**Basic rack power strip, 1U, 16 A**

**Who and why**
- Server-room installers who need to feed many small loads and two large ones from one supply cord.
- A low-priced, always-on unit. No switching, metering or display.
- 20,000 a year.

**Connections**
- One IEC 60320 C20 inlet, ten C13 outlets and two C19 outlets, all on one face.
- 230 V, 50/60 Hz, 16 A in all, on any mix of outlets.

**Fit**
- 19 inch rack, one unit high: no higher than 44.45 mm, passing a 450 mm opening.
- Mounting 482.6 mm overall, fixing centres 465.1 mm apart, rows 15.88 mm apart.
- No more than 70 mm front to back, projecting connectors included.
- No more than 1.5 kg without the cord, so that one hand can hold it while the other drives screws.
- Swapped from the connector side with a screwdriver.
- Our existing cord clips need four M3 threads on the connector face, on a rectangle of 22.4 x 435.2 mm.

**Duty and safety**
- Full load for good in a 45 °C room, without forced air.
- No more than 5 A/mm² in any wire or distribution conductor.
- A short circuit must be cleared inside the unit, whichever supply conductor is live. The supply's 16 or 20 A breaker deals with overload.
- C14 plugs pull out at 10 to 50 N. Mountings withstand 50 N push or pull at a C13, 60 N at a C19 or the inlet.
- At least 3 mm of air from live metal to the case.
- Earth pin to any part of the case: 0.1 ohm at most.
- Withstands 1,500 V AC to earth. IP20.

**Design reasoning**

**Thirteen connectors on one face**

The face is the tight place. The rack passes 450 mm, and the mountings and paint must go through too, so I set the case at 446.6 mm long and 43.6 mm high in bare steel.

A C14 plug's shroud needs a groove of 31 x 22.9 mm. With the long side along the case and 1.5 mm walls, ten outlets take 10 x 32.5 = 325 mm. Two C19 flanges add 109 mm and the inlet 25.6 mm, which makes 460 mm and doesn't fit. Turned across the case, the outlets sit at a 24.4 mm pitch and ten take 250 mm. The total is then 385 mm, and 62 mm is left for gaps and ends.

Ten separate bought C13 outlets would also fit, but each has three tabs: 30 terminals to crimp and push on. I mould five outlets in one body instead, with a brass bar behind each row of contacts. Two such blocks need six terminals. One ten-gang body would save three more, but its length would scatter twice as much in moulding, and one tool can make the five-gang body twice. The C19 outlets and the inlet are few, so I buy approved units.

**Contacts and the 16 A path**

Each line or neutral bar may have to carry the whole 16 A. I fold the bars from 0.8 mm half-hard brass, the thickness of a standard 6.3 mm tab, so that contacts and tab come from one blank. The neck to the tab is 5 x 0.8 = 4 mm², or 4 A/mm². At the hole in the tab it is (6.3 - 1.6) x 0.8 = 3.76 mm², or 4.3 A/mm². The 4 mm² wires also run at 4 A/mm².

Each plug blade enters between two leaves, 8 mm wide. They are formed to a gap of 0.4 mm and sit sprung on a moulded 1 mm spacer, which keeps them centred behind the slot. A 2 mm blade bends each leaf 0.8 mm from free. I estimate 14 to 17 N a leaf. With six leaves an outlet and friction of 0.17 to 0.45, the plug pulls out at 14 to 46 N. Where a leaf leaves the continuous wall of the bar, the stress is 17 N x 13.1 mm / 0.853 mm³ = 261 MPa, against a yield strength of about 360 MPa for half-hard brass.

One unbroken wire for each pole passes all the outlets, through flag terminals crimped on along it. The C19 outlets therefore don't depend on a C13 block's terminal. The five outlets of one block do share a terminal for each pole, and I accept that for the low part count.

**Clearing a short circuit**

Either supply conductor may be the live one, so both get a fuse. For steady load I derate a fuse to 75%, and by a tenth more for 55 °C inside: 25 x 0.75 x 0.9 = 16.9 A. A 20 A fuse would carry only 13.5 A. The 25 A ceramic fuses leave overload to the supply's breaker, as the brief allows. Three weaknesses remain. The leads from the inlet to the fuses have only the supply's breaker to protect them, so before release each needs a second insulating sleeve along its whole length, and the buyer must be asked if that will do, since a fault there still isn't cleared inside. Nothing stops a user from drawing more than 10 A from one C13, and if only the neutral fuse blows, the outlets are dead but still live to earth. A yellow label on the connector face therefore warns that both poles are fused and that the supply cord comes out before any work on a dead outlet or its load. It also limits each C13 to 10 A. It is 24 mm long and sits in the 26 mm between the inlet and the nearest C19 outlet. A lone C13 must pass a heating test at 22.6 A, since a 20 A breaker may carry 1.13 times its rating for good.

The bought two-pole holder is 58 mm long. Beside the connectors it would leave 4 mm for all the gaps and ends, so it goes behind the middle block, screwed to two bosses on that block's cover. This stack sets the depth. The fuse terminals' sleeves end 52 mm behind the face, the rear wall's inside lies at 56 mm, and the case is 57.2 mm deep. A polycarbonate film lines the rear wall in case a wire works loose.

**A case that opens and still lies flat**

An extruded aluminium case would need five large openings and 20 threads machined afterwards. At 20,000 a year, a progressive die pierces, collars and taps steel sheet in one run, so I choose two folded trays of 1.2 mm DC01, powder coated. The sheet weighs about 0.88 kg and everything else about 0.42 kg. In 1.6 mm sheet the unit would come to about 1.6 kg, over the limit.

The front tray carries every connector. The rear one slides over it and takes four screws. A plain overlap would leave a 1.2 mm step under the rack brackets, which lie across the seam. So the front tray's lips step inward by 1.45 mm, one sheet and 0.25 mm of play, and the two trays lie flush.

Plain 1.2 mm sheet holds only 2.4 turns of an M3 thread, so each thread has a collar 1.2 mm deep. Less the 0.6 mm where the sheet rolls into the collar, that gives 3.6 turns. Two of the cord clips' collars stand only 2.2 mm from a block's opening, just under two sheet thicknesses. That stays open: a die trial must show that the strip between them stays sound, or the block must move 0.2 mm toward the middle.

Paint insulates, so the earth path can't rely on the screws. Each tray gets a welded M4 stud, masked before coating. The inlet's earth lead goes first on the front stud, under its own nut. The leads to the outlets and to the rear tray sit above it. The rear lead has a loop, so that the tray can lie beside the open case.

**Holding the blocks without screws**

Each block is of glass-filled, flame-retardant PBT and snaps in from outside. Its rim takes the push of a plug, and six barbed arms behind the sheet take the pull. The arms are walls of the plug grooves, 1.1 mm thick, and bend into the empty groove on the way in, at about 1% strain. They must spring right back or they would block a plug, so the catch begins 1.45 mm behind the rim, just past a 1.2 mm sheet with two of the thickest coats, 1.44 mm. Sheet at the top of its rolling tolerance can still press the arms inward, so plugs must be tried in such a case.

The opening is 0.8 mm longer than the body, to take the coat and the scatter of a 122.8 mm moulding. The rim is 125 mm long and still covers the opening with the block pushed to one end.

**Rack brackets**

Two equal angle brackets screw to the ends with four M3 screws each. They come loose in the pack and can move over to a replacement unit. Their screw heads lie flush, because only 1.7 mm a side is left in the rack's opening.

**Order of assembly**

1. Weld the studs, then coat the trays.
2. Stack the earth rings on the front stud.
3. Push three bars into each block and clip on its cover.
4. Snap in the blocks and the inlet; screw in the C19 outlets and the fuse holder; fit the fuses.
5. Push on the harness, earth first.
6. Line the rear tray, bolt on its earth lead, slide it on and drive four screws.
7. Test, then label. The rating label bridges the seam, a seal covers one screw, and the warning goes on the connector face.

**Check against the brief**

- Connectors, and threads for the cord clips: met, one C20, ten C13 and two C19 on one face, and four M3 threads on 22.4 x 435.2 mm.
- Height: met, 44.1 mm of 44.45 mm with coat and two layers of label. That leaves 0.3 mm for scatter in the folding, so the height must be gauged.
- 450 mm opening: met, 446.6 + 2 x 1.2 + six coats of at most 0.12 = 449.7 mm. That leaves only 0.3 mm for scatter in the folding, so the length must be gauged.
- Mounting: met. The 10 mm slots take the 465.1 mm centres, and the rows are 15.88 mm apart. Ears that reached 482.6 mm in bare steel would come to as much as 483.3 mm coated, 0.7 mm too wide. Each ear therefore ends 0.8 mm short of that. The overall width is 481 mm bare and up to 481.7 mm coated, which leaves 0.9 mm for scatter in the folding.
- Front to back: met, 57.2 + 6.2 for the inlet's bezel = 63.4 mm of 70 mm.
- Mass: met by estimate, about 1.35 kg with brackets, of 1.5 kg.
- Swap: met, with four rack screws from the connector side.
- Current density: met, 4.3 A/mm² at worst, of 5 A/mm².
- 16 A at 45 °C: to be tested. I estimate 6 W of loss; over 0.095 m² of case at 8 W/m²K that is a rise of 8 K. The fuses have only about 5% in hand, so their maker's derating curve must confirm my factors.
- Short circuit: missed for the leads from the inlet to the fuses. Beyond them there is a fuse in each pole; clearing to be tested.
- C13 withdrawal: to be tested, 14 to 46 N estimated. Small errors in the leaf angle shift it, so the bending tool must be set by trial. The test must be repeated after heat ageing, since warm brass loses some of its spring.
- Push and pull on the mountings: to be tested. The sloping catches tend to push the blocks' arms inward under a pull; if they let go, the slope must be made flatter.
- Air to the case: met, at least 3 mm needed and 3.6 mm there from the side wall to the outside of the nearest fuse terminal's sleeve.
- Earth resistance and 1,500 V: to be tested on every unit.
- IP20: to be tested with the probe. Live metal lies 5.2 mm or more below the outlets' faces.
- Low price: not costed; parts, tools and assembly have yet to be priced at 20,000 a year.

The model doesn't yet have the second sleeves on the leads from the inlet to the fuses. A sleeve with a 0.5 mm wall makes a 4 mm lead 5 mm thick, so its bend behind the inlet and its ends at the terminals still have to be worked out.

design.py (build123d, millimetres) builds the pieces and their assembly, and ends with product, the parts list, where each made piece names the folder of its shop programs. Its other words: bodies: what moves as one, the first standing still; joins: how the copies of a body hold; cables: drawn only; order: each copy with the way it comes from, and how far; beside: lies by the product; yearly: how many are made in a year; spec: the ratings, loads, sizes and flows of such a product; tools: tool points with their payload.

FILE: design.py
"""Basic 1U rack power distribution unit, 16 A: one C20 inlet, ten C13 and two C19 outlets.

Case and connectors share one frame: z runs into the case from the outside of
the connector face, y along the case, x toward its underside.
"""
from math import cos, radians, sin, tan

from build123d import *


# Case
LENGTH, HEIGHT, DEPTH = 446.6, 43.6, 57.2  # bare steel; with coat, labels and brackets it stays within 450 x 44.45
SHEET, BEND_R, CORNER_R = 1.2, 0.6, 0.6
RELIEF, CORNER_GAP = 2.8, 0.1
JOGGLE_AT, SEAM = 30.7, 33.1
JOGGLE, JOGGLE_ANGLE, LIP_END, LIP_R = 1.45, 40, 43.5, 2  # lips inside the rear shell
WALL_END = JOGGLE_AT - 0.6
HOLE_GRID, BRACKET_Z = 25.4, 12.7
SCREW_Z = BRACKET_Z + HOLE_GRID
CASE_SCREW_Y = 108  # two screws under seal and rating label and two in the underside
CLIP_HOLE_X, CLIP_HOLE_Y = 11.2, 217.6  # holes by the ends
THREAD, COLLAR, COLLAR_MOUTH = 3, 1.2, 4.2  # the mouth is where the sheet rolls into the collar
CASE_SCREW, OUTLET_SCREW, HEAD_D, HEAD_H, HEAD_RIM = 6, 8, 5.6, 1, 0.15
SEAT_D, SEAT_HOLE = HEAD_D + 2 * HEAD_RIM, 4.2  # the head lies flush and ends 0.2 short of the sheet's back
SINK_D, SINK_HOLE = 6.4, 4.7  # in the rear shell's ends, where the brackets' screws pass
OPENING_PLAY = 0.3
BLOCK_PLAY = 0.8  # along a five-gang outlet: room for the coat and for the long moulding's scatter and shrinkage

# Five-gang outlet, IEC 60320 C13 (sheet F)
BLOCK_Y, OUTLET_PITCH, GANG = (151.5, 23.5), 24.4, 5
OUTLET_Y = [(i - (GANG - 1) / 2) * OUTLET_PITCH for i in range(GANG)]
RIM_W, RIM_L, RIM_H, EDGE_R = 35, 125, 4.2, 0.3
CORE = (23, 15.8, 5, 3)  # width, length, key chamfer, corner radius
GROOVE, GROOVE_DEPTH = (31, 22.9, 7.4, 3.5), 18  # takes a C14 shroud of 30.5 x 22.5 down to its floor
C13_POLES = [(-7, -2), (7, -2), (0, 2)]  # line, neutral, earth
C13_SLOT = (2.4, 5.2)
BODY_W, BODY_L, WALL, NOTCH, NOTCH_R, ROOT_R, DRAFT = 33.2, 122.8, 1.6, 6.5, 1.3, 0.4, 0.5
NOTCH_END = OUTLET_PITCH - GROOVE[1] / 2 - WALL
BODY_KEY = BODY_L / 2 - OUTLET_Y[-1] - NOTCH_END + NOTCH
FLOOR_Z = GROOVE_DEPTH - RIM_H + WALL
CHANNEL_W, CHANNEL_H, HOUSING, BAR_PLAY = 4.9, 7.2, (23, 119.6, 2.8), 0.25  # channels for the bars
POCKET, POCKET_KEY, SPACER_TOP = (6.1, 13), 3.9, 4.2
COVER_Z = FLOOR_Z + CHANNEL_H
ARM_W, ARM_SLIT, ARM_TIP, ARM_ROOT = 7, 1.2, 1.45, 13.4  # snap arms; they clear the coated sheet and spring out of the plug's way
BARB, BARB_TAKE_UP, BARB_RAMP = 0.75, 0.3, 5.5  # the catch slopes, to take up a thick sheet
CATCH_Y = [y - 2 for y in OUTLET_Y[::2]]
LUG_X, LUG_T, LUG_W, LUG_H = 12.7, 1.1, 8, 14.4  # lugs that hold the cover
NIB_W, NIB_H, NIB, NIB_PLAY = 3.8, 4.6, 0.5, 0.2
COVER_W, RIB_T, RIB_L, BOSS_H, BOSS_D, BOSS_HOLE = 2 * LUG_X - 0.2, 1.2, 96, 7, 6, 2.3

BAR_T, BAR_R, BAR_W, BAR_H = 0.8, 0.8, 4.4, 7
LEAF_W, LEAF_KINK, LEAF_LEAN, LEAF_FLARE, LEAF_TIP = 8, 8.8, 4.7, 35, 1.5
LEAF_GAP, LEAF_FREE_GAP = 1, 0.4  # as the leaves sit on the block's spacer, and as they are formed
WEB_L = 2 * OUTLET_Y[-1] + LEAF_W
TAB_W, TAB_L, TAB_SLIT, TAB_CHAMFER, TAB_HOLE, TAB_HOLE_AT = 6.3, 8.5, 1, 1, 1.6, 4.5  # IEC 61210 tab, 6.3 x 0.8
TAB_X, TAB_Y = (BAR_W - BAR_T) / 2, WEB_L / 2 + TAB_SLIT + TAB_W / 2
TAB_OUT, TAB_NECK = WALL + TAB_L, 5
BAR_L = WEB_L + TAB_SLIT + TAB_W
BARS = [(x, y, 1 if y < 0 else -1) for x, y in C13_POLES]  # each bar's middle, and the end at which its tab stands
BAR_TABS = [(x - end * TAB_X, y + end * TAB_Y) for x, y, end in BARS]

# Two-pole holder for 6.3 x 32 fuses, on the cover of the middle block
FUSE_D, FUSE_L, FUSE_CAP, FUSE_X, FUSE_Z = 6.35, 32, 6.5, 8, 7
HOLDER, HOLDER_BARRIER, HOLDER_HOLE, HOLDER_SCREW = (28, 58, 3), (1.6, 11), 3.2, (2.9, 9.5, 5.5, 2.4)
JAW_T, JAW_MOUTH, JAW_GRIP, FUSE_TAB = 0.5, 5.2, 0.1, (2.5, 24)

# Outlet, IEC 60320 C19 (sheet J)
C19_Y, C19_SCREWS = (-71.8, -131.6), 45.6
C19_FLANGE, C19_PROUD = (34, 54.5, 7.5), 3.4
C19_GROOVE, C19_CORE, C19_SLOT = (27.5, 35.3, 4), (20, 28, 3.2), (3, 7)
C19_POLES = [(-4, 6.5), (-4, -6.5), (4, 0)]  # line, neutral, earth
C19_BODY, MATING_DEPTH, UNIT_BACK, C19_SETBACK = (30.4, 38.2), 20, 20, 5.5

# Inlet, IEC 60320 C20
INLET_Y, INLET_BEZEL, INLET_PROUD = -198.3, (35.2, 25.6, 0.6), 6.2
INLET_RECESS, INLET_PIN = (29, 21, 2.5), (6, 2)
INLET_POLES = [(-6.5, 4), (6.5, 4), (0, -4)]  # line, neutral, earth
PIN_LENGTH, EARTH_PIN_LENGTH = 15, 18.5
INLET_BODY = (32, 23.8)

# Wiring
WIRE_D, CRIMP_DEPTH = 4, 3
SLEEVE_L, SLEEVE_W, SLEEVE_T, TERMINAL_GRIP = 11, 9.4, 4.8, 0.08
TERMINAL_L, TERMINAL_D, FLAG_X, FLAG_Z = 22, 7, 3, 13.5  # a flag's barrel lies across, beside the tab's plane
RING_D, RING_T, RING_REACH, BARREL_D, BARREL_L, BARREL_Z = 8, 1, 17, 5.6, 7, 3
EYE_D, TOOTHED_T, WASHER_T, NUT_AF, NUT_H, LOCK_NUT_H = 4.3, 0.5, 0.8, 7, 3.2, 5
STUD_D, STUD_LENGTHS, STUD_FLANGE, STUD_FLANGE_T = 4, (15, 10), 8, 1
FRONT_STUD, REAR_STUD = (-12, -160), (0, -150)  # on the floor of each shell, so that a socket reaches the nuts
LINER, LINER_HOLE = (38, 436, 2, 0.25), 12  # width, length, corner radius, thickness; hole for the stud

# Labels: width, length, corner radius, thickness, and their places on top
FILM = 0.15
RATING_LABEL, RATING_AT = (35.6, 236.5, 1, FILM), (27.7, 93.2)
BARCODE_LABEL, BARCODE_AT = (13, 37, 1.5, FILM), (21.2, 190.3)
SEAL, SEAL_AT = (15, 39.4, 2, FILM), (42, -CASE_SCREW_Y)
WARNING_LABEL, WARNING_AT = (38, 24, 1, FILM), (0, -172.3, -FILM)  # on the connector face, between the inlet and a C19 outlet

# Rack bracket, EIA-310 19 inch 1U
RACK_W, RACK_HOLES, RACK_PITCH, RACK_SLOT = 482.6, 465.1, 15.88, (10, 6.6)
BRACKET_H, LEG, LEG_SLOT, BRACKET_R = HEIGHT, 47, (34, 5), 1.5
LOOSE_BRACKETS = [(44, 228), (52, 277)]  # supplied loose: they lie by the far end
LOOSE_SCREWS = [(x, 229 + 7 * i) for x in (12, 18.5) for i in range(4)]  # four for each bracket
EAR_SHORT = 0.8  # keeps the coated brackets within RACK_W
EAR, EAR_SLOT_AT = (RACK_W - LENGTH) / 2 - EAR_SHORT, (RACK_HOLES - LENGTH) / 2

UP = (Align.CENTER, Align.CENTER, Align.MIN)
DOWN = (Align.CENTER, Align.CENTER, Align.MAX)
SIDES = (1, -1)


def seat(at, outward):
    return Plane(at, z_dir=outward).location


def end_seats(z):
    return [seat((x * HOLE_GRID / 2, y * LENGTH / 2, z), (0, y, 0)) for y in SIDES for x in SIDES]


CASE_SCREWS = [seat((x * HEIGHT / 2, y * CASE_SCREW_Y, SCREW_Z), (x, 0, 0)) for x in SIDES for y in SIDES]
OUTLET_SCREWS = [seat((0, y + s * C19_SCREWS / 2, 0), (0, 0, -1)) for y in C19_Y for s in SIDES]
CLIP_HOLES = [seat((x * CLIP_HOLE_X, y * CLIP_HOLE_Y, 0), (0, 0, -1)) for x in SIDES for y in SIDES]
LIP_HOLES = [s * Pos(Z=-JOGGLE) for s in CASE_SCREWS + end_seats(SCREW_Z)]
TAPPED = [*end_seats(BRACKET_Z), *LIP_HOLES, *OUTLET_SCREWS, *CLIP_HOLES]
OPENINGS = [(y, w + OPENING_PLAY, l + play) for ys, (w, l), play in
            [(BLOCK_Y, (BODY_W, BODY_L), BLOCK_PLAY), (C19_Y, C19_BODY, OPENING_PLAY), ([INLET_Y], INLET_BODY, OPENING_PLAY)]
            for y in ys]


def bent(path, thickness=SHEET, radius=BEND_R):
    """Section of bent sheet, from the corners of its middle line."""
    with BuildSketch() as section:
        with BuildLine():
            FilletPolyline(path, radius=radius + thickness / 2)
        trace(line_width=thickness)
    return section.sketch


def both_sides(path):
    return [(-x, z) for x, z in reversed(path)] + path


def tray(depth, lips):
    """Four folded walls, the ends between the long ones; the lips step inward by one sheet and their play."""
    step_at = JOGGLE_AT + (BEND_R + SHEET / 2) * tan(radians(JOGGLE_ANGLE / 2))
    step_end = step_at + JOGGLE / tan(radians(JOGGLE_ANGLE))
    top = [(0, step_at), (JOGGLE, step_end), (JOGGLE, LIP_END)] if lips else [(0, depth)]
    with BuildPart() as part:
        for plane, across, along, wall_length in [(Plane.XZ, HEIGHT, LENGTH, LENGTH),
                                                  (Plane.YZ, LENGTH, HEIGHT, HEIGHT - 2 * (SHEET + CORNER_GAP))]:
            middle = (across - SHEET) / 2
            with BuildSketch(plane):
                add(bent(both_sides([(middle, SHEET / 2)] + [(middle - inward, z) for inward, z in top])))
            extrude(amount=along / 2 - RELIEF, both=True)
            with BuildSketch(*[Plane(plane.x_dir * s * middle, (0, 0, 1), plane.x_dir) for s in SIDES]):
                with Locations(((RELIEF + depth) / 2, 0)):
                    RectangleRounded(depth - RELIEF, wall_length, CORNER_R)
            extrude(amount=SHEET / 2, both=True)
        if lips:
            fillet([e for e in part.edges().group_by(Axis.Z)[-1] if e.length < 2 * SHEET], LIP_R)
    return part.part


def make_front_shell():
    with BuildPart() as shell:
        add(tray(WALL_END, lips=True))
        with BuildSketch():
            for y, w, l in OPENINGS:
                with Locations((0, y)):
                    RectangleRounded(w, l, CORNER_R)
        extrude(amount=SHEET, mode=Mode.SUBTRACT)
        with Locations(*TAPPED):
            Cylinder((THREAD + SHEET) / 2, SHEET + COLLAR, align=DOWN)
            CounterSinkHole(THREAD / 2, COLLAR_MOUTH / 2, SHEET + COLLAR, 90)
    return shell.part


def make_rear_shell():
    with BuildPart() as shell:
        with Locations(Location((0, 0, DEPTH), (180, 0, 0))):
            add(tray(DEPTH - SEAM, lips=False))
        with Locations(*CASE_SCREWS):
            CounterSinkHole(SEAT_HOLE / 2, SEAT_D / 2, SHEET, 90)
        with Locations(*end_seats(SCREW_Z)):
            CounterSinkHole(SINK_HOLE / 2, SINK_D / 2, SHEET, 90)
    return shell.part


def make_rack_bracket():
    """The leg lies on z = 0, against the case's end; the ear's front is at y = 0."""
    with BuildPart() as bracket:
        with BuildSketch(Plane.YZ):
            add(bent([(SHEET / 2, EAR), (SHEET / 2, SHEET / 2), (LEG, SHEET / 2)]))
        extrude(amount=BRACKET_H / 2, both=True)
        fillet(bracket.edges().filter_by(Axis.Z).group_by(Axis.Y)[-1]
               + bracket.edges().filter_by(Axis.Y).group_by(Axis.Z)[-1], BRACKET_R)
        with BuildSketch(Plane.XZ):
            with Locations((0, EAR_SLOT_AT)), GridLocations(RACK_PITCH, 0, 3, 1):
                SlotOverall(*RACK_SLOT, rotation=90)
        extrude(amount=-SHEET, mode=Mode.SUBTRACT)
        with BuildSketch():
            with Locations((0, BRACKET_Z + HOLE_GRID / 2)):
                SlotOverall(*LEG_SLOT, rotation=90)
        extrude(amount=SHEET, mode=Mode.SUBTRACT)
        with Locations((0, BRACKET_Z + HOLE_GRID / 2, SHEET)), GridLocations(HOLE_GRID, HOLE_GRID, 2, 2):
            CounterSinkHole(SEAT_HOLE / 2, SEAT_D / 2, SHEET, 90)
    return bracket.part


def keyed(width, length, key, radius):
    """C13 outline: two corners chamfered on the earth side, two rounded."""
    with BuildSketch() as outline:
        Rectangle(width, length)
        chamfer(outline.vertices().group_by(Axis.Y)[-1], key)
        fillet(outline.vertices().group_by(Axis.Y)[0], radius)
        fillet([v for v in outline.vertices() if v.Y > 0], radius / 2)
    return outline.sketch


def toward_face(outline, start, depth):
    """Drafted prisms that narrow from z = start toward the connector face."""
    plane = Plane.XY.offset(start)
    with BuildPart() as prisms:
        with BuildSketch(plane):
            add(outline)
        extrude(amount=-depth)
    return [prism.draft(prism.faces().filter_by(Axis.Z, reverse=True), plane, -DRAFT) for prism in prisms.solids()]


def plug_groove():
    """The room for a C14 plug's shroud round one core."""
    with BuildPart() as core:
        add(toward_face(keyed(*CORE), GROOVE_DEPTH - RIM_H, GROOVE_DEPTH))
        fillet(core.edges().group_by(Axis.Z)[0], EDGE_R)
    with BuildPart() as groove:
        with BuildSketch(Plane.XY.offset(-RIM_H)):
            add(keyed(*GROOVE))
        extrude(amount=GROOVE_DEPTH, taper=DRAFT)
        add(core.part, mode=Mode.SUBTRACT)
        fillet(groove.edges().group_by(Axis.Z)[-1], ROOT_R)
    return groove.part


def snap_arms(width, places):
    """Frees arms in both side walls of the part in hand, each with a barb behind the sheet"""
    with BuildPart() as slits:
        with BuildSketch(Plane.YZ.offset(width / 2)):
            Rectangle(ARM_W + 2 * ARM_SLIT, ARM_TIP, align=UP[1:])
            with Locations((0, ARM_ROOT / 2)), GridLocations(ARM_W + ARM_SLIT, 0, 2, 1):
                SlotOverall(ARM_ROOT, ARM_SLIT, rotation=90)
        extrude(amount=WALL, both=True)
    with BuildPart() as barb:
        with BuildSketch(Plane.XZ):
            wall, catch = width / 2, ARM_TIP + BARB_TAKE_UP
            Polygon((wall, ARM_TIP), (wall + BARB, catch), (wall + BARB, catch + 0.5), (wall - WALL / 2, ARM_TIP + BARB_RAMP),
                    (wall - WALL / 2, ARM_TIP), align=None)
        extrude(amount=ARM_W / 2, both=True)
    with Locations(*[(0, y) for y in places]), PolarLocations(0, 2):
        add(slits.part, mode=Mode.SUBTRACT)
        add(barb.part)


def notches(beyond):
    """Hollows beside the key chamfers, which keep the walls even"""
    side, web, leg = BODY_W / 2, NOTCH_END, NOTCH
    with BuildSketch() as sketch:
        with Locations(*[(0, y) for y in OUTLET_Y]):
            Polygon((side + beyond, web - leg - beyond), (side + beyond, web), (side - leg, web), align=None)
        fillet(sketch.vertices(), NOTCH_R)
        mirror(about=Plane.YZ)
    return sketch.sketch


def leaf_pockets():
    """One in the core for each pair of leaves; beside the pin's way a spacer centres them and holds them sprung"""
    with BuildSketch() as outlines:
        with Locations(*[(x, 0) for x, _ in C13_POLES]):
            Rectangle(*POCKET)
        chamfer(outlines.vertices().group_by(Axis.Y)[-1].sort_by(Axis.X)[::5], POCKET_KEY)
        fillet(outlines.vertices(), CORNER_R)
    with BuildPart() as pockets:
        add(toward_face(outlines.sketch, COVER_Z, COVER_Z + RIM_H - WALL))
        with BuildSketch(Plane.XY.offset(WALL - RIM_H)):
            with Locations(*[(x, y - end * (C13_SLOT[1] / 2 + WALL)) for x, y, end in BARS]):
                Rectangle(LEAF_GAP + 0.1, 2 * WALL - 0.2)
        extrude(amount=SPACER_TOP + RIM_H - WALL, taper=DRAFT, mode=Mode.SUBTRACT)
    return pockets.solids()


def make_outlet_block():
    with BuildSketch() as rim:
        RectangleRounded(RIM_W, RIM_L, CORNER_R)
    with BuildSketch() as channels:  # one for each bar, closed at both ends
        with Locations(*[(x, y + end * (BAR_L - WEB_L) / 2) for x, y, end in BARS]):
            Rectangle(CHANNEL_W, BAR_L + 2 * BAR_PLAY)
        with Locations(*[(x, -end * (HOUSING[1] / 2 - 1.5 * WALL)) for x, _, end in BARS]):  # hollows that keep the walls even
            Rectangle(CHANNEL_W, 2)
    with BuildPart() as block:
        add(toward_face(rim.sketch, 0, RIM_H))
        fillet(block.edges().group_by(Axis.Z)[0], EDGE_R)
        extrude(notches(0), amount=WALL - RIM_H, dir=(0, 0, 1), mode=Mode.SUBTRACT)
        with BuildSketch():
            add(keyed(BODY_W, BODY_L, BODY_KEY, GROOVE[3]))
            add(notches(3), mode=Mode.SUBTRACT)
        extrude(amount=FLOOR_Z, taper=DRAFT)
        with BuildSketch(Plane.XY.offset(FLOOR_Z)):
            RectangleRounded(*HOUSING)
        extrude(amount=CHANNEL_H, taper=DRAFT)
        add(toward_face(channels.sketch, COVER_Z, CHANNEL_H), mode=Mode.SUBTRACT)
        with Locations(*[(0, y) for y in OUTLET_Y]):
            add([plug_groove(), *leaf_pockets()], mode=Mode.SUBTRACT)
        with Locations(*[(x, y + outlet, -RIM_H) for x, y in C13_POLES for outlet in OUTLET_Y]):
            Box(*C13_SLOT, WALL, align=UP, mode=Mode.SUBTRACT)
        snap_arms(BODY_W, CATCH_Y)
        # lugs with windows for the cover's nibs
        lugs = [(s * (LUG_X + LUG_T / 2), y) for s in SIDES for y in CATCH_Y]
        with BuildSketch(Plane.XY.offset(FLOOR_Z)):
            with Locations(*lugs):
                Rectangle(LUG_T + 0.15, LUG_W)
        extrude(amount=LUG_H, taper=DRAFT)
        with Locations(*[(x, y, COVER_Z + NIB_H / 2) for x, y in lugs]):
            Box(2 * LUG_T, NIB_W + 2 * NIB_PLAY, NIB_H + 2 * NIB_PLAY, mode=Mode.SUBTRACT)
    return block.part


def make_block_cover():
    with BuildPart() as cover:
        with BuildSketch():
            RectangleRounded(COVER_W, BODY_L, 1)
        extrude(amount=WALL)
        with BuildSketch(Plane.XY.offset(WALL)):  # slots that funnel the tabs in
            with Locations(*BAR_TABS):
                Rectangle(BAR_T + 0.4, TAB_W + 0.4)
        extrude(amount=-WALL, taper=-15, mode=Mode.SUBTRACT)
        with BuildSketch(*[Plane.XZ.offset(-y) for y in CATCH_Y]):  # tall nibs, so that the lugs bend over a long arm
            edge, tip = COVER_W / 2, LUG_X + NIB
            Polygon((tip - WALL, 0), (edge, 0), (tip, WALL - 0.3), (tip, NIB_H), (tip - WALL, NIB_H), align=None)
            mirror(about=Plane.YZ)
        extrude(amount=NIB_W / 2, both=True)
        with BuildSketch(Plane.XY.offset(WALL)):  # ribs and bosses that stiffen it and carry the fuse holder
            with GridLocations(2 * FUSE_X, 0, 2, 1):
                Rectangle(RIB_T, RIB_L)
                Circle(BOSS_D / 2)
                Circle(BOSS_HOLE / 2, mode=Mode.SUBTRACT)
        extrude(amount=BOSS_H, taper=DRAFT)
        rib_edges = cover.edges().filter_by(lambda e: e.length > RIB_L / 3 and abs(e.center().X) < FUSE_X + RIB_T)
        fillet(rib_edges.group_by(Axis.Z)[0], ROOT_R)
    return cover.part


def leaf_path():
    """Middle line of one side of the bar: root, kink, contact point and flared tip."""
    lean, flare = radians(LEAF_LEAN), radians(LEAF_FLARE)
    rounding = (BAR_R + BAR_T / 2) * (tan((lean + flare) / 2) * sin(lean) + cos(lean) - 1)
    x, contact_x = TAB_X, (LEAF_GAP + BAR_T) / 2 - rounding
    contact_z = LEAF_KINK + (x - contact_x) / tan(lean)
    return [(x, BAR_T / 2), (x, LEAF_KINK), (contact_x, contact_z),
            (contact_x + LEAF_TIP * sin(flare), contact_z + LEAF_TIP * cos(flare))]


def make_contact_bar():
    """A channel with five pairs of leaves toward +z and a tab at one end toward -z."""
    with BuildPart() as bar:
        with BuildSketch(Plane.XZ):
            add(bent(both_sides(leaf_path()), BAR_T, BAR_R))
        extrude(amount=WEB_L / 2, both=True)
        with Locations((0, 0, BAR_H)), GridLocations(0, OUTLET_PITCH, 1, GANG - 1):
            Box(2 * BAR_W, OUTLET_PITCH - LEAF_W, GROOVE_DEPTH, align=UP, mode=Mode.SUBTRACT)
        with BuildSketch(Plane.YZ.offset(TAB_X)) as tab:
            with Locations((TAB_Y, -TAB_OUT)):
                Rectangle(TAB_W, TAB_OUT + BAR_H, align=UP[1:])
            chamfer(tab.vertices().group_by(Axis.Y)[0], TAB_CHAMFER)
            with Locations((TAB_Y, TAB_HOLE_AT - TAB_OUT)):
                Circle(TAB_HOLE / 2, mode=Mode.SUBTRACT)
            with Locations((WEB_L / 2, BAR_H)):
                Rectangle(TAB_W, TAB_NECK, align=DOWN[1:])
        extrude(amount=BAR_T / 2, both=True)
    return bar.part


def make_film(width, length, radius, thickness):
    with BuildPart() as film:
        with BuildSketch():
            RectangleRounded(width, length, radius)
        extrude(amount=thickness)
    return film.part


def make_insulating_sheet():
    with BuildPart() as sheet:
        add(make_film(*LINER))
        with Locations(REAR_STUD):
            Hole(LINER_HOLE / 2)
    return sheet.part

def make_c19_contact():
    with BuildPart() as contact:
        with BuildSketch(Plane.XZ):
            mouth, root = C19_SETBACK - C19_PROUD, UNIT_BACK - 3
            Polygon(both_sides([(0.9, root - 1), (0.9, mouth + 1.5), (1.7, mouth), (1.7, root), (BAR_T / 2, root),
                                (BAR_T / 2, UNIT_BACK + TAB_L)]), align=None)
        extrude(amount=TAB_W / 2, both=True)
    return contact.part

def make_c19_outlet():
    face = Plane.XY.offset(-C19_PROUD)
    with BuildPart() as outlet:
        with BuildSketch() as flange:
            RectangleRounded(*C19_FLANGE)
        extrude(amount=-C19_PROUD)
        with BuildSketch():
            offset(flange.sketch, 0.2)
        extrude(amount=-C19_PROUD / 2)
        with BuildSketch():
            RectangleRounded(*C19_BODY, C19_GROOVE[2])
        extrude(amount=UNIT_BACK)
        with BuildSketch(face):
            RectangleRounded(*C19_GROOVE)
            RectangleRounded(*C19_CORE, mode=Mode.SUBTRACT)
        extrude(amount=MATING_DEPTH, mode=Mode.SUBTRACT)
        fillet(outlet.edges().group_by(Axis.Z)[0], 0.4)
        with Locations(*C19_POLES):
            add(make_c19_contact(), mode=Mode.SUBTRACT)
            with Locations(face):
                Box(*C19_SLOT, EARTH_PIN_LENGTH, align=UP, mode=Mode.SUBTRACT)
        with Locations(*[seat((0, s * C19_SCREWS / 2, -C19_PROUD), (0, 0, -1)) for s in SIDES]):
            CounterSinkHole(1.7, SEAT_D / 2, C19_PROUD, 90)
    return outlet.part


def make_inlet_pin(length):
    floor = MATING_DEPTH - INLET_PROUD
    with BuildPart() as pin:
        with Locations((0, 0, floor - length)):
            Box(*INLET_PIN, length + 3, align=UP)
        chamfer(pin.edges().group_by(Axis.Z)[0].filter_by(Axis.Y), 1.2)
        chamfer(pin.edges().group_by(Axis.Z)[0].filter_by(Axis.X), 0.5)
        with Locations((0, 0, floor + 3)):
            Box(TAB_W, BAR_T, UNIT_BACK + TAB_L - floor - 3, align=UP)
    return pin.part


def make_inlet():
    with BuildPart() as inlet:
        with BuildSketch():
            RectangleRounded(*INLET_BEZEL)
        extrude(amount=-INLET_PROUD)
        with BuildSketch():
            RectangleRounded(*INLET_BODY, 1)
        extrude(amount=UNIT_BACK)
        with BuildSketch(Plane.XY.offset(-INLET_PROUD)):
            RectangleRounded(*INLET_RECESS)
        extrude(amount=MATING_DEPTH, mode=Mode.SUBTRACT)
        fillet(inlet.edges().group_by(Axis.Z)[0], 0.3)
        snap_arms(INLET_BODY[0], [0])
        with Locations(*INLET_POLES):
            add(make_inlet_pin(PIN_LENGTH), mode=Mode.SUBTRACT)
    return inlet.part


def make_fuse_holder():
    with BuildPart() as holder:
        Box(*HOLDER, align=DOWN)
        Box(HOLDER_BARRIER[0], HOLDER[1], HOLDER_BARRIER[1], align=UP)
        with GridLocations(2 * FUSE_X, 0, 2, 1):
            Hole(HOLDER_HOLE / 2)
    return holder.part


def make_fuse_clip(hand):
    """Jaws round one cap of the fuse, and a foot from whose side the tab stands up."""
    x, y = FUSE_TAB
    start, foot = FUSE_L / 2 - FUSE_CAP, 2 * x + BAR_T
    with BuildPart() as clip:
        with BuildSketch(Plane.XZ.offset(-start)):
            Rectangle(foot / 2, FUSE_Z, align=UP[1:])
            with Locations((0, FUSE_Z)):
                Circle(FUSE_D / 2 - JAW_GRIP + JAW_T)
                Circle(FUSE_D / 2 - JAW_GRIP, mode=Mode.SUBTRACT)
                Rectangle(JAW_MOUTH, FUSE_D, align=UP[1:], mode=Mode.SUBTRACT)
        extrude(amount=-FUSE_CAP)
        with Locations((0, y + TAB_W / 2)):
            Box(foot, y + TAB_W / 2 - start, BAR_T, align=(Align.CENTER, Align.MAX, Align.MIN))
        with Locations((hand * x, y, BAR_T)):
            Box(BAR_T, TAB_W, TAB_L, align=UP)
    return clip.part


def make_fuse():
    with BuildPart() as fuse:
        Cylinder(FUSE_D / 2 - 0.2, FUSE_L, rotation=(90, 0, 0))
        with GridLocations(0, FUSE_L - FUSE_CAP, 1, 2):
            Cylinder(FUSE_D / 2, FUSE_CAP, rotation=(90, 0, 0))
    return fuse.part


def make_terminal(flag):  # brass clip and nylon sleeve drawn as one
    with BuildPart() as terminal:
        with BuildSketch():
            RectangleRounded(SLEEVE_T, SLEEVE_W, 1.5)
        extrude(amount=SLEEVE_L)
        Box(BAR_T - TERMINAL_GRIP, TAB_W, TAB_L + 0.5, align=UP, mode=Mode.SUBTRACT)
        with Locations(seat((FLAG_X, SLEEVE_W / 2, FLAG_Z), (0, 1, 0)) if flag else (0, 0, TERMINAL_L)):
            Cylinder(TERMINAL_D / 2, SLEEVE_W if flag else TERMINAL_L - SLEEVE_L, align=DOWN)
            Hole(WIRE_D / 2, SLEEVE_W if flag else CRIMP_DEPTH)
    return terminal.part


def make_ring_terminal():
    with BuildPart() as ring:
        with BuildSketch():
            Circle(RING_D / 2)
            Rectangle(RING_REACH - BARREL_L + 2, 3.5, align=(Align.MIN, Align.CENTER))
            Circle(EYE_D / 2, mode=Mode.SUBTRACT)
        extrude(amount=RING_T)
        with Locations(seat((RING_REACH, 0, BARREL_Z), (1, 0, 0))):
            Cylinder(BARREL_D / 2, BARREL_L, align=DOWN)
            Hole(WIRE_D / 2, CRIMP_DEPTH)
    return ring.part


def make_screw(length):
    with BuildPart() as screw:
        with BuildSketch(Plane.XZ):
            r, head, neck = THREAD / 2, HEAD_D / 2, SEAT_D / 2 - HEAD_H
            Polygon((0, 0), (0, -length), (r, -length), (r, -HEAD_H), (neck, -HEAD_H),
                    (head, -HEAD_RIM), (head, 0), align=None)
        revolve(axis=Axis.Z)
        with BuildSketch(Plane.XZ, Plane.YZ):
            Polygon((-1.5, 0), (-0.5, -1.5), (0.5, -1.5), (1.5, 0), align=None)
        extrude(amount=0.35, both=True, mode=Mode.SUBTRACT)
    return screw.part


def make_tapping_screw(d, length, head_d, head_h):
    with BuildPart() as screw:
        with BuildSketch(Plane.XZ):
            Polygon((0, head_h), (0, -length), (0.3, -length), (d / 2, 0.8 * d - length), (d / 2, 0), (head_d / 2, 0),
                    (head_d / 2, head_h - 1), (head_d / 2 - 1, head_h), align=None)
        revolve(axis=Axis.Z)
    return screw.part


def make_stud(length):
    with BuildPart() as stud:
        Cylinder(STUD_FLANGE / 2, STUD_FLANGE_T, align=UP)
        Cylinder(STUD_D / 2, length, align=UP)
        chamfer(stud.edges().sort_by(Axis.Z)[-1], 0.45)
    return stud.part


def make_washer(outside, thickness, teeth=0):
    with BuildPart() as washer:
        with BuildSketch():
            Circle(outside / 2)
            Circle(EYE_D / 2, mode=Mode.SUBTRACT)
            if teeth:
                with PolarLocations(outside / 2, teeth):
                    Rectangle(1.8, 1.2, mode=Mode.SUBTRACT)
        extrude(amount=thickness)
    return washer.part


def make_nut(height):
    with BuildPart() as nut:
        with BuildSketch():
            RegularPolygon(NUT_AF / 2, 6, major_radius=False)
        extrude(amount=NUT_H)
        Cylinder(NUT_AF / 2 - 0.2, height, align=UP)
        Hole(STUD_D / 2)
    return nut.part


def flag(at, tab, side):
    """A flag terminal on a tab, its barrel toward +x or -x."""
    return at * Location(tab, (0, 0, 90 - 90 * side))


# Places in the product; on a stud, z points to its tip
FACE = Location((0, 0, HEIGHT / 2), (0, 90, 0))
BLOCKS = [FACE * Pos(Y=y) for y in BLOCK_Y]
C19S = [FACE * Pos(Y=y) for y in C19_Y]
INLET = FACE * Pos(Y=INLET_Y)
HOLDER_TOP = BLOCKS[1] * Pos(Z=COVER_Z + WALL + BOSS_H + HOLDER[2])
FUSES = [HOLDER_TOP * Pos(X=x) for x in (-FUSE_X, FUSE_X)]  # line, neutral
STUDS = [FACE * Pos(*FRONT_STUD, SHEET), FACE * Location((*REAR_STUD, DEPTH - SHEET), (0, 180, 0))]
ON_TOOTHED = STUD_FLANGE_T + TOOTHED_T
ON_RING = ON_TOOTHED + RING_T
ON_NUT = ON_RING + NUT_H
RINGS = [STUDS[0] * Location((0, 0, z), (0, 0, turn)) for z, turn in [(ON_TOOTHED, -62), (ON_NUT, -35), (ON_NUT + RING_T, 0)]]
RINGS.append(STUDS[1] * Location((0, 0, ON_TOOTHED), (0, 0, 90)))
WASHERS = [STUDS[0] * Pos(Z=ON_NUT + 2 * RING_T), STUDS[1] * Pos(Z=ON_RING)]
# Terminals, each row for line, neutral and earth
ON_INLET = [INLET * Location((x, y, UNIT_BACK), (0, 0, 90)) for x, y in INLET_POLES]
ON_C19 = [[flag(at, (*tab, UNIT_BACK), side) for tab, side in zip(C19_POLES, (-1, 1, 1))] for at in C19S]
ON_BLOCK = [[flag(at, (*tab, COVER_Z + WALL), side) for tab, side in zip(BAR_TABS, sides)]
            for at, sides in zip(BLOCKS, [(1, -1, -1), (-1, 1, -1)])]
FUSE_IN, FUSE_OUT = [[flag(at, (side * FUSE_TAB[0], end * FUSE_TAB[1], BAR_T), side * end) for at, side in zip(FUSES, (-1, 1))]
                     for end in (-1, 1)]

if __name__ == "__main__":
    block, cover, bar = make_outlet_block(), make_block_cover(), make_contact_bar()
    c19, c19_contact, inlet_pin = make_c19_outlet(), make_c19_contact(), make_inlet_pin(PIN_LENGTH)
    case_screw, outlet_screw, lock_nut = make_screw(CASE_SCREW), make_screw(OUTLET_SCREW), make_nut(LOCK_NUT_H)
    straight, flag_terminal, ring = make_terminal(flag=False), make_terminal(flag=True), make_ring_terminal()
    toothed, washer, bracket = make_washer(8, TOOTHED_T, 8), make_washer(9, WASHER_T), make_rack_bracket()
    left_clip, right_clip, fuse = make_fuse_clip(-1), make_fuse_clip(1), make_fuse()
    holder_screw = make_tapping_screw(*HOLDER_SCREW)
    assembly = Compound(children=[
        FACE * make_front_shell(),  # Front shell-1
        FACE * make_rear_shell(),  # Rear shell-1
        *[at * block for at in BLOCKS],  # Outlet block
        *[at * Pos(Z=COVER_Z) * cover for at in BLOCKS],  # Block cover
        *[at * Location((x, y, COVER_Z), (180, 0, 90 + 90 * end)) * bar for at in BLOCKS for x, y, end in BARS],  # Contact bar
        *[at * c19 for at in C19S],  # C19 outlet
        *[at * Pos(x, y) * c19_contact for at in C19S for x, y in C19_POLES],  # C19 contact
        INLET * make_inlet(),  # C20 inlet-1
        *[INLET * Pos(x, y) * inlet_pin for x, y in INLET_POLES[:2]],  # Inlet pin
        INLET * Pos(*INLET_POLES[2]) * make_inlet_pin(EARTH_PIN_LENGTH),  # Inlet earth pin-1
        HOLDER_TOP * make_fuse_holder(),  # Fuse holder-1
        *[at * right_clip for at in (FUSES[0] * Rot(Z=180), FUSES[1])],  # Right fuse clip
        *[at * left_clip for at in (FUSES[0], FUSES[1] * Rot(Z=180))],  # Left fuse clip
        *[at * Pos(Z=FUSE_Z) * fuse for at in FUSES],  # Fuse
        *[at * holder_screw for at in FUSES],  # Holder screw
        *[FACE * at * Pos(Z=C19_PROUD) * outlet_screw for at in OUTLET_SCREWS],  # Outlet screw
        *[FACE * at * case_screw for at in CASE_SCREWS],  # Case screw
        *[at * straight for at in ON_INLET],  # Push-on terminal
        *[at * flag_terminal for row in (*ON_C19, *ON_BLOCK, FUSE_IN, FUSE_OUT) for at in row],  # Flag terminal
        STUDS[0] * make_stud(STUD_LENGTHS[0]),  # Earth stud-1
        STUDS[1] * make_stud(STUD_LENGTHS[1]),  # Rear earth stud-1
        *[at * Pos(Z=STUD_FLANGE_T) * toothed for at in STUDS],  # Toothed washer
        *[at * ring for at in RINGS],  # Earth ring terminal
        *[at * washer for at in WASHERS],  # Washer
        STUDS[0] * Pos(Z=ON_RING) * make_nut(NUT_H),  # Earth nut-1
        *[at * Pos(Z=WASHER_T) * lock_nut for at in WASHERS],  # Earth lock nut
        FACE * Pos(Z=DEPTH - SHEET - LINER[3]) * make_insulating_sheet(),  # Insulating sheet-1
        Pos(*RATING_AT, HEIGHT) * make_film(*RATING_LABEL),  # Rating label-1
        Pos(*BARCODE_AT, HEIGHT + FILM) * make_film(*BARCODE_LABEL),  # Barcode label-1
        Pos(*SEAL_AT, HEIGHT) * make_film(*SEAL),  # Seal label-1
        FACE * Pos(*WARNING_AT) * make_film(*WARNING_LABEL),  # Warning label-1
        *[Pos(x, y) * bracket for x, y in LOOSE_BRACKETS],  # Rack bracket
        *[Location((x, y, 0), (180, 0, 0)) * case_screw for x, y in LOOSE_SCREWS],  # Bracket screw
    ])


def wire(colour, *places):
    """An unbroken 4 mm2 wire through places whose z points along it."""
    return {"d": WIRE_D, "finish": f"{colour} plastic",
            "through": [["frame", list(at.position), list(at.z_axis.direction)] for at in places]}


def via(x, y, z, way=(0, 1, 0)):
    return FACE * seat((x, y, z), way)


def from_inlet(pole):
    return ON_INLET[pole] * Pos(Z=TERMINAL_L - CRIMP_DEPTH)


def at_ring(i, way):
    return RINGS[i] * seat((RING_REACH - CRIMP_DEPTH, 0, BARREL_Z), (way, 0, 0))


def through(pole, *rows):
    """Along the case through the barrels of that pole's flags."""
    return [Pos((row[pole] * Pos(FLAG_X, 0, FLAG_Z)).position) * seat((0, s * (SLEEVE_W / 2 - CRIMP_DEPTH), 0), (0, 1, 0))
            for row in rows for s in (-1, 1)]


def screw(length):
    return {"bought": f"M3x{length} countersunk cross-recess screw, undercut head", "material": "bolt steel 23MnB4",
            "finish": "blackened steel",
            "threads": [{"male": True, "d": THREAD, "pitch": 0.5, "from": [0, 0, -HEAD_H], "to": [0, 0, -length]}]}


def stud(length):
    return {"bought": f"capacitor-discharge weld stud M4x{length} with wide flange", "material": "mild steel S235", "finish": "copper",
            "threads": [{"male": True, "d": STUD_D, "pitch": 0.7, "from": [0, 0, STUD_FLANGE_T + 0.5], "to": [0, 0, length]}]}


def copies(name, *numbers):
    return [f"{name}-{n}" for n in numbers]


def put(names, way, travel):
    return {"put": names, "from": way, "travel": travel}


def on_stud(way, *names):
    return [put([name], way, DEPTH) for name in names]


BROWN, BLUE, GREEN = "#7a4a2a", "#2a5fc0", "#7fb52a"
FRONT, BACK, ABOVE, BELOW = [-1, 0, 0], [1, 0, 0], [0, 0, 1], [0, 0, -1]
STEEL = {"material": "steel DC01", "finish": "#29292b paint"}
RESIN = {"material": "PBT-GF30 V0", "finish": "#303032 plastic"}
C19_UNIT = "IEC 60320 C19 appliance outlet 16 A 250 V, flange mounted, 6.3 tabs"
C20_UNIT = "IEC 60320 C20 appliance inlet 16 A 250 V, snap-in, 6.3 tabs"
FUSE_UNIT = "two-pole chassis fuse holder for 6.3 x 32, 30 A 300 V, 6.3 tabs"
PLATED = {"material": "brass C260", "finish": "nickel"}
CLIP = {"bought": FUSE_UNIT, "material": "phosphor bronze", "finish": "tin", "flexible": True}
TERMINAL = {"material": "brass C260", "finish": "yellow plastic", "grams": 1.5}
INLET_PINS = [*copies("Inlet pin", 1, 2), "Inlet earth pin-1"]
FUSE_CLIPS = ["Right fuse clip-1", "Left fuse clip-2", "Left fuse clip-1", "Right fuse clip-2"]  # in, in, out, out
FLAG_TABS = copies("C19 contact", *range(1, 7)) + copies("Contact bar", *range(1, 7)) + FUSE_CLIPS
LOOSE = copies("Rack bracket", 1, 2) + copies("Bracket screw", *range(1, 9))

product = {
    "name": "1U basic rack PDU, 16 A",
    "yearly": 20000,
    "pieces": {
        "Front shell": {"folder": "front_shell", **STEEL},
        "Rear shell": {"folder": "rear_shell", **STEEL},
        "Rack bracket": {"folder": "rack_bracket", **STEEL},
        "Outlet block": {"folder": "outlet_block", **RESIN},
        "Block cover": {"folder": "block_cover", **RESIN},
        "Contact bar": {"folder": "contact_bar", "material": "brass C260", "finish": "tin"},
        "Insulating sheet": {"folder": "insulating_sheet", "material": "PC V0", "finish": "white plastic"},
        "Rating label": {"folder": "rating_label", "material": "PET", "finish": "#939498 plastic"},
        "Barcode label": {"folder": "barcode_label", "material": "PET", "finish": "#d5d8de plastic"},
        "Seal label": {"folder": "seal_label", "material": "PET", "finish": "#c2c5cb plastic"},
        "Warning label": {"folder": "warning_label", "material": "PET", "finish": "#e5b820 plastic"},
        "C19 outlet": {"bought": C19_UNIT, **RESIN},
        "C19 contact": {"bought": C19_UNIT, **PLATED},
        "C20 inlet": {"bought": C20_UNIT, **RESIN},
        "Inlet pin": {"bought": C20_UNIT, **PLATED},
        "Inlet earth pin": {"bought": C20_UNIT, **PLATED},
        "Fuse holder": {"bought": FUSE_UNIT, **RESIN},
        "Right fuse clip": CLIP,
        "Left fuse clip": CLIP,
        # short-circuit fuses, good for a steady 17 A in the warm case; overload is left to the supply's breaker
        "Fuse": {"bought": "ceramic cartridge fuse 6.3 x 32, T 25 A H 250 V", "material": "ceramic", "finish": "nickel", "grams": 3},
        "Holder screw": {"bought": "TAPPING 2.9x9.5"},
        "Push-on terminal": {"bought": "insulated push-on crimp terminal 6.3 x 0.8, 4 to 6 mm2, 24 A", **TERMINAL},
        "Flag terminal": {"bought": "insulated through-wire flag push-on crimp terminal 6.3 x 0.8, 4 to 6 mm2, 24 A", **TERMINAL},
        "Earth ring terminal": {"bought": "crimp ring terminal M4, 4 to 6 mm2", "material": "copper", "finish": "tin", "grams": 1.5},
        "Outlet screw": screw(OUTLET_SCREW),
        "Case screw": screw(CASE_SCREW),
        "Bracket screw": screw(CASE_SCREW),
        "Earth stud": stud(STUD_LENGTHS[0]),
        "Rear earth stud": stud(STUD_LENGTHS[1]),
        "Toothed washer": {"bought": "toothed washer DIN 6797 A 4.3", "material": "spring steel", "finish": "zinc steel"},
        "Washer": {"bought": "ISO7089 M4"},
        "Earth nut": {"bought": "ISO4032 M4"},
        "Earth lock nut": {"bought": "ISO10511 M4"},
    },
    "bodies": {"frame": []},
    "joins": [
        *[[f"Outlet block-{n}", other, "snap"] for n in (1, 2) for other in ("Front shell-1", f"Block cover-{n}")],
        ["C20 inlet-1", "Front shell-1", "snap"],
        # the studs are welded to the bare sheet, which leaves no mark outside, and are masked for coating
        ["Earth stud-1", "Front shell-1", "weld"], ["Rear earth stud-1", "Rear shell-1", "weld"],
        *[[clip, f"Fuse-{n}", "clamp"] for clip, n in zip(FUSE_CLIPS, (1, 2, 1, 2))],
        # each terminal is a spring clip whose pip drops into the hole in its tab
        *[[f"Push-on terminal-{n}", tab, "press"] for n, tab in enumerate(INLET_PINS, 1)],
        *[[f"Flag terminal-{n}", tab, "press"] for n, tab in enumerate(FLAG_TABS, 1)],
        ["Insulating sheet-1", "Rear shell-1", "glue"], ["Seal label-1", "Rear shell-1", "glue"],
        ["Rating label-1", "Front shell-1", "glue"], ["Rating label-1", "Rear shell-1", "glue"],
        ["Barcode label-1", "Rating label-1", "glue"],
        ["Warning label-1", "Front shell-1", "glue"],
    ],
    "cables": [
        # line and neutral go from the inlet to their fuses
        *[wire(colour, from_inlet(pole), via(7.5 * s, -185, 50.5), via(10 * s, -150, 45.5), via(10 * s, -72, 45.5), *through(pole, FUSE_IN))
          for colour, pole, s in [(BROWN, 0, -1), (BLUE, 1, 1)]],
        # one wire a pole passes all outlets, so that no outlet's current or earth hangs on another's terminal
        wire(BROWN, *through(0, ON_C19[1], ON_C19[0]), via(-13.5, -10, 48.5), *through(0, FUSE_OUT, ON_BLOCK[1]),
             via(-8, CASE_SCREW_Y, 37.7), *through(0, ON_BLOCK[0])),
        wire(BLUE, *through(1, ON_C19[1], ON_C19[0]), via(-1, -62, 33.5), via(6, -42, 41, (0.5, 1, 0.1)), via(13.5, -22, 42, (0, 1, 0.2)),
             via(13.5, -4, 48.5), *through(1, FUSE_OUT, ON_BLOCK[1], ON_BLOCK[0])),
        wire(GREEN, at_ring(1, 1), via(9, -175, 21, (0, 0, 1)), via(7, -162, 33.5), *through(2, ON_C19[1], ON_C19[0]),
             via(5, -54, 33), *through(2, ON_BLOCK[1]), via(0, -5, 48.5), via(0, 53, 48.5), *through(2, ON_BLOCK[0])),
        wire(GREEN, from_inlet(2), via(0, -193, 51), via(0, -183, 40, (0, 0, -1)), via(0, -183, 15, (0, 0, -1)), at_ring(0, -1)),
        # the rear shell's lead has a loop, long enough for the shell to lie beside the open case
        wire(GREEN, at_ring(2, 1), via(15.5, -160, 22, (0, 0, 1)), via(15.5, -160, 38, (0, 0, 1)), via(16, -146, 51.5),
             via(16, -88, 51.5), via(8, -80, 51.5, (-1, 0, 0)), via(0, -88, 51.5, (0, -1, 0)), at_ring(3, -1)),
    ],
    # The terminals come crimped on their wires as one harness; here they are put in without the wires
    "order": [
        {"put": ["Front shell-1"]},
        put(["Earth stud-1"], BACK, DEPTH),
        *on_stud(BACK, "Toothed washer-1", "Earth ring terminal-1", "Earth nut-1", *copies("Earth ring terminal", 2, 3),
                 "Washer-1", "Earth lock nut-1"),
        *[step for n in (1, 2) for step in (
            {"group": f"block {n}", "steps": [{"put": [f"Outlet block-{n}"]},
                                              put(copies("Contact bar", 3 * n - 2, 3 * n - 1, 3 * n), BACK, 30),
                                              put([f"Block cover-{n}"], BACK, 15)]},
            put([f"@block {n}"], FRONT, 40),
            put([f"C19 outlet-{n}", *copies("C19 contact", 3 * n - 2, 3 * n - 1, 3 * n)], FRONT, 40))],
        put(copies("Outlet screw", 1, 2, 3, 4), FRONT, 12),
        put(["C20 inlet-1", *INLET_PINS], FRONT, 40),
        put(["Fuse holder-1", *FUSE_CLIPS], BACK, 30),
        put(copies("Holder screw", 1, 2), BACK, 30),
        put(copies("Fuse", 1, 2), BACK, 30),
        put(["Push-on terminal-3", *copies("Flag terminal", 3, 6, 9, 12)], BACK, 30),  # earth first
        put(copies("Push-on terminal", 1, 2) + copies("Flag terminal", 1, 2, 4, 5, 7, 8, 10, 11, 13, 14, 15, 16), BACK, 30),
        {"group": "rear", "steps": [
            {"put": ["Rear shell-1"]},
            put(["Rear earth stud-1"], FRONT, 30),
            put(["Insulating sheet-1"], FRONT, 30),
            *on_stud(FRONT, "Toothed washer-2", "Earth ring terminal-4", "Washer-2", "Earth lock nut-2")]},
        put(["@rear"], BACK, 20),
        put(copies("Case screw", 1, 2), BELOW, 12),
        put(copies("Case screw", 3, 4), ABOVE, 12),
        put(["Rating label-1", "Seal label-1"], ABOVE, 10),
        put(["Barcode label-1"], ABOVE, 10),
        put(["Warning label-1"], FRONT, 10),
        put(LOOSE, ABOVE, 50),
    ],
    "beside": LOOSE,

    "spec": {
        "volts": 230, "watts": 3680, "ip": 20, "grams": 1300,  # watts passed on to the loads; about 6 are lost inside
        "loads": [{"on": "Contact bar-1", "newtons": 50, "way": BACK}, {"on": "Outlet block-2", "newtons": 50, "way": FRONT},
                  {"on": "C19 outlet-1", "newtons": 60, "way": FRONT}, {"on": "C20 inlet-1", "newtons": 60, "way": FRONT}],
        "mates": [["Outlet block-1", "C13"], ["C19 outlet-1", "C19"], ["C20 inlet-1", "C20"], ["Rack bracket-1", "rack 19 1U"]],
        "swap": {"pull": FRONT, "grip": "Front shell-1", "tools": True},
        "amps": {name: 16 for name in copies("Contact bar", 1, 2, 4, 5)},
        # the inlet's pins are live too, but only while the cord's connector covers them
        "live": {name: 230 for name in copies("Contact bar", 1, 2, 4, 5) + copies("C19 contact", 1, 2, 4, 5)
                 + FUSE_CLIPS + copies("Fuse", 1, 2)},
    },
}
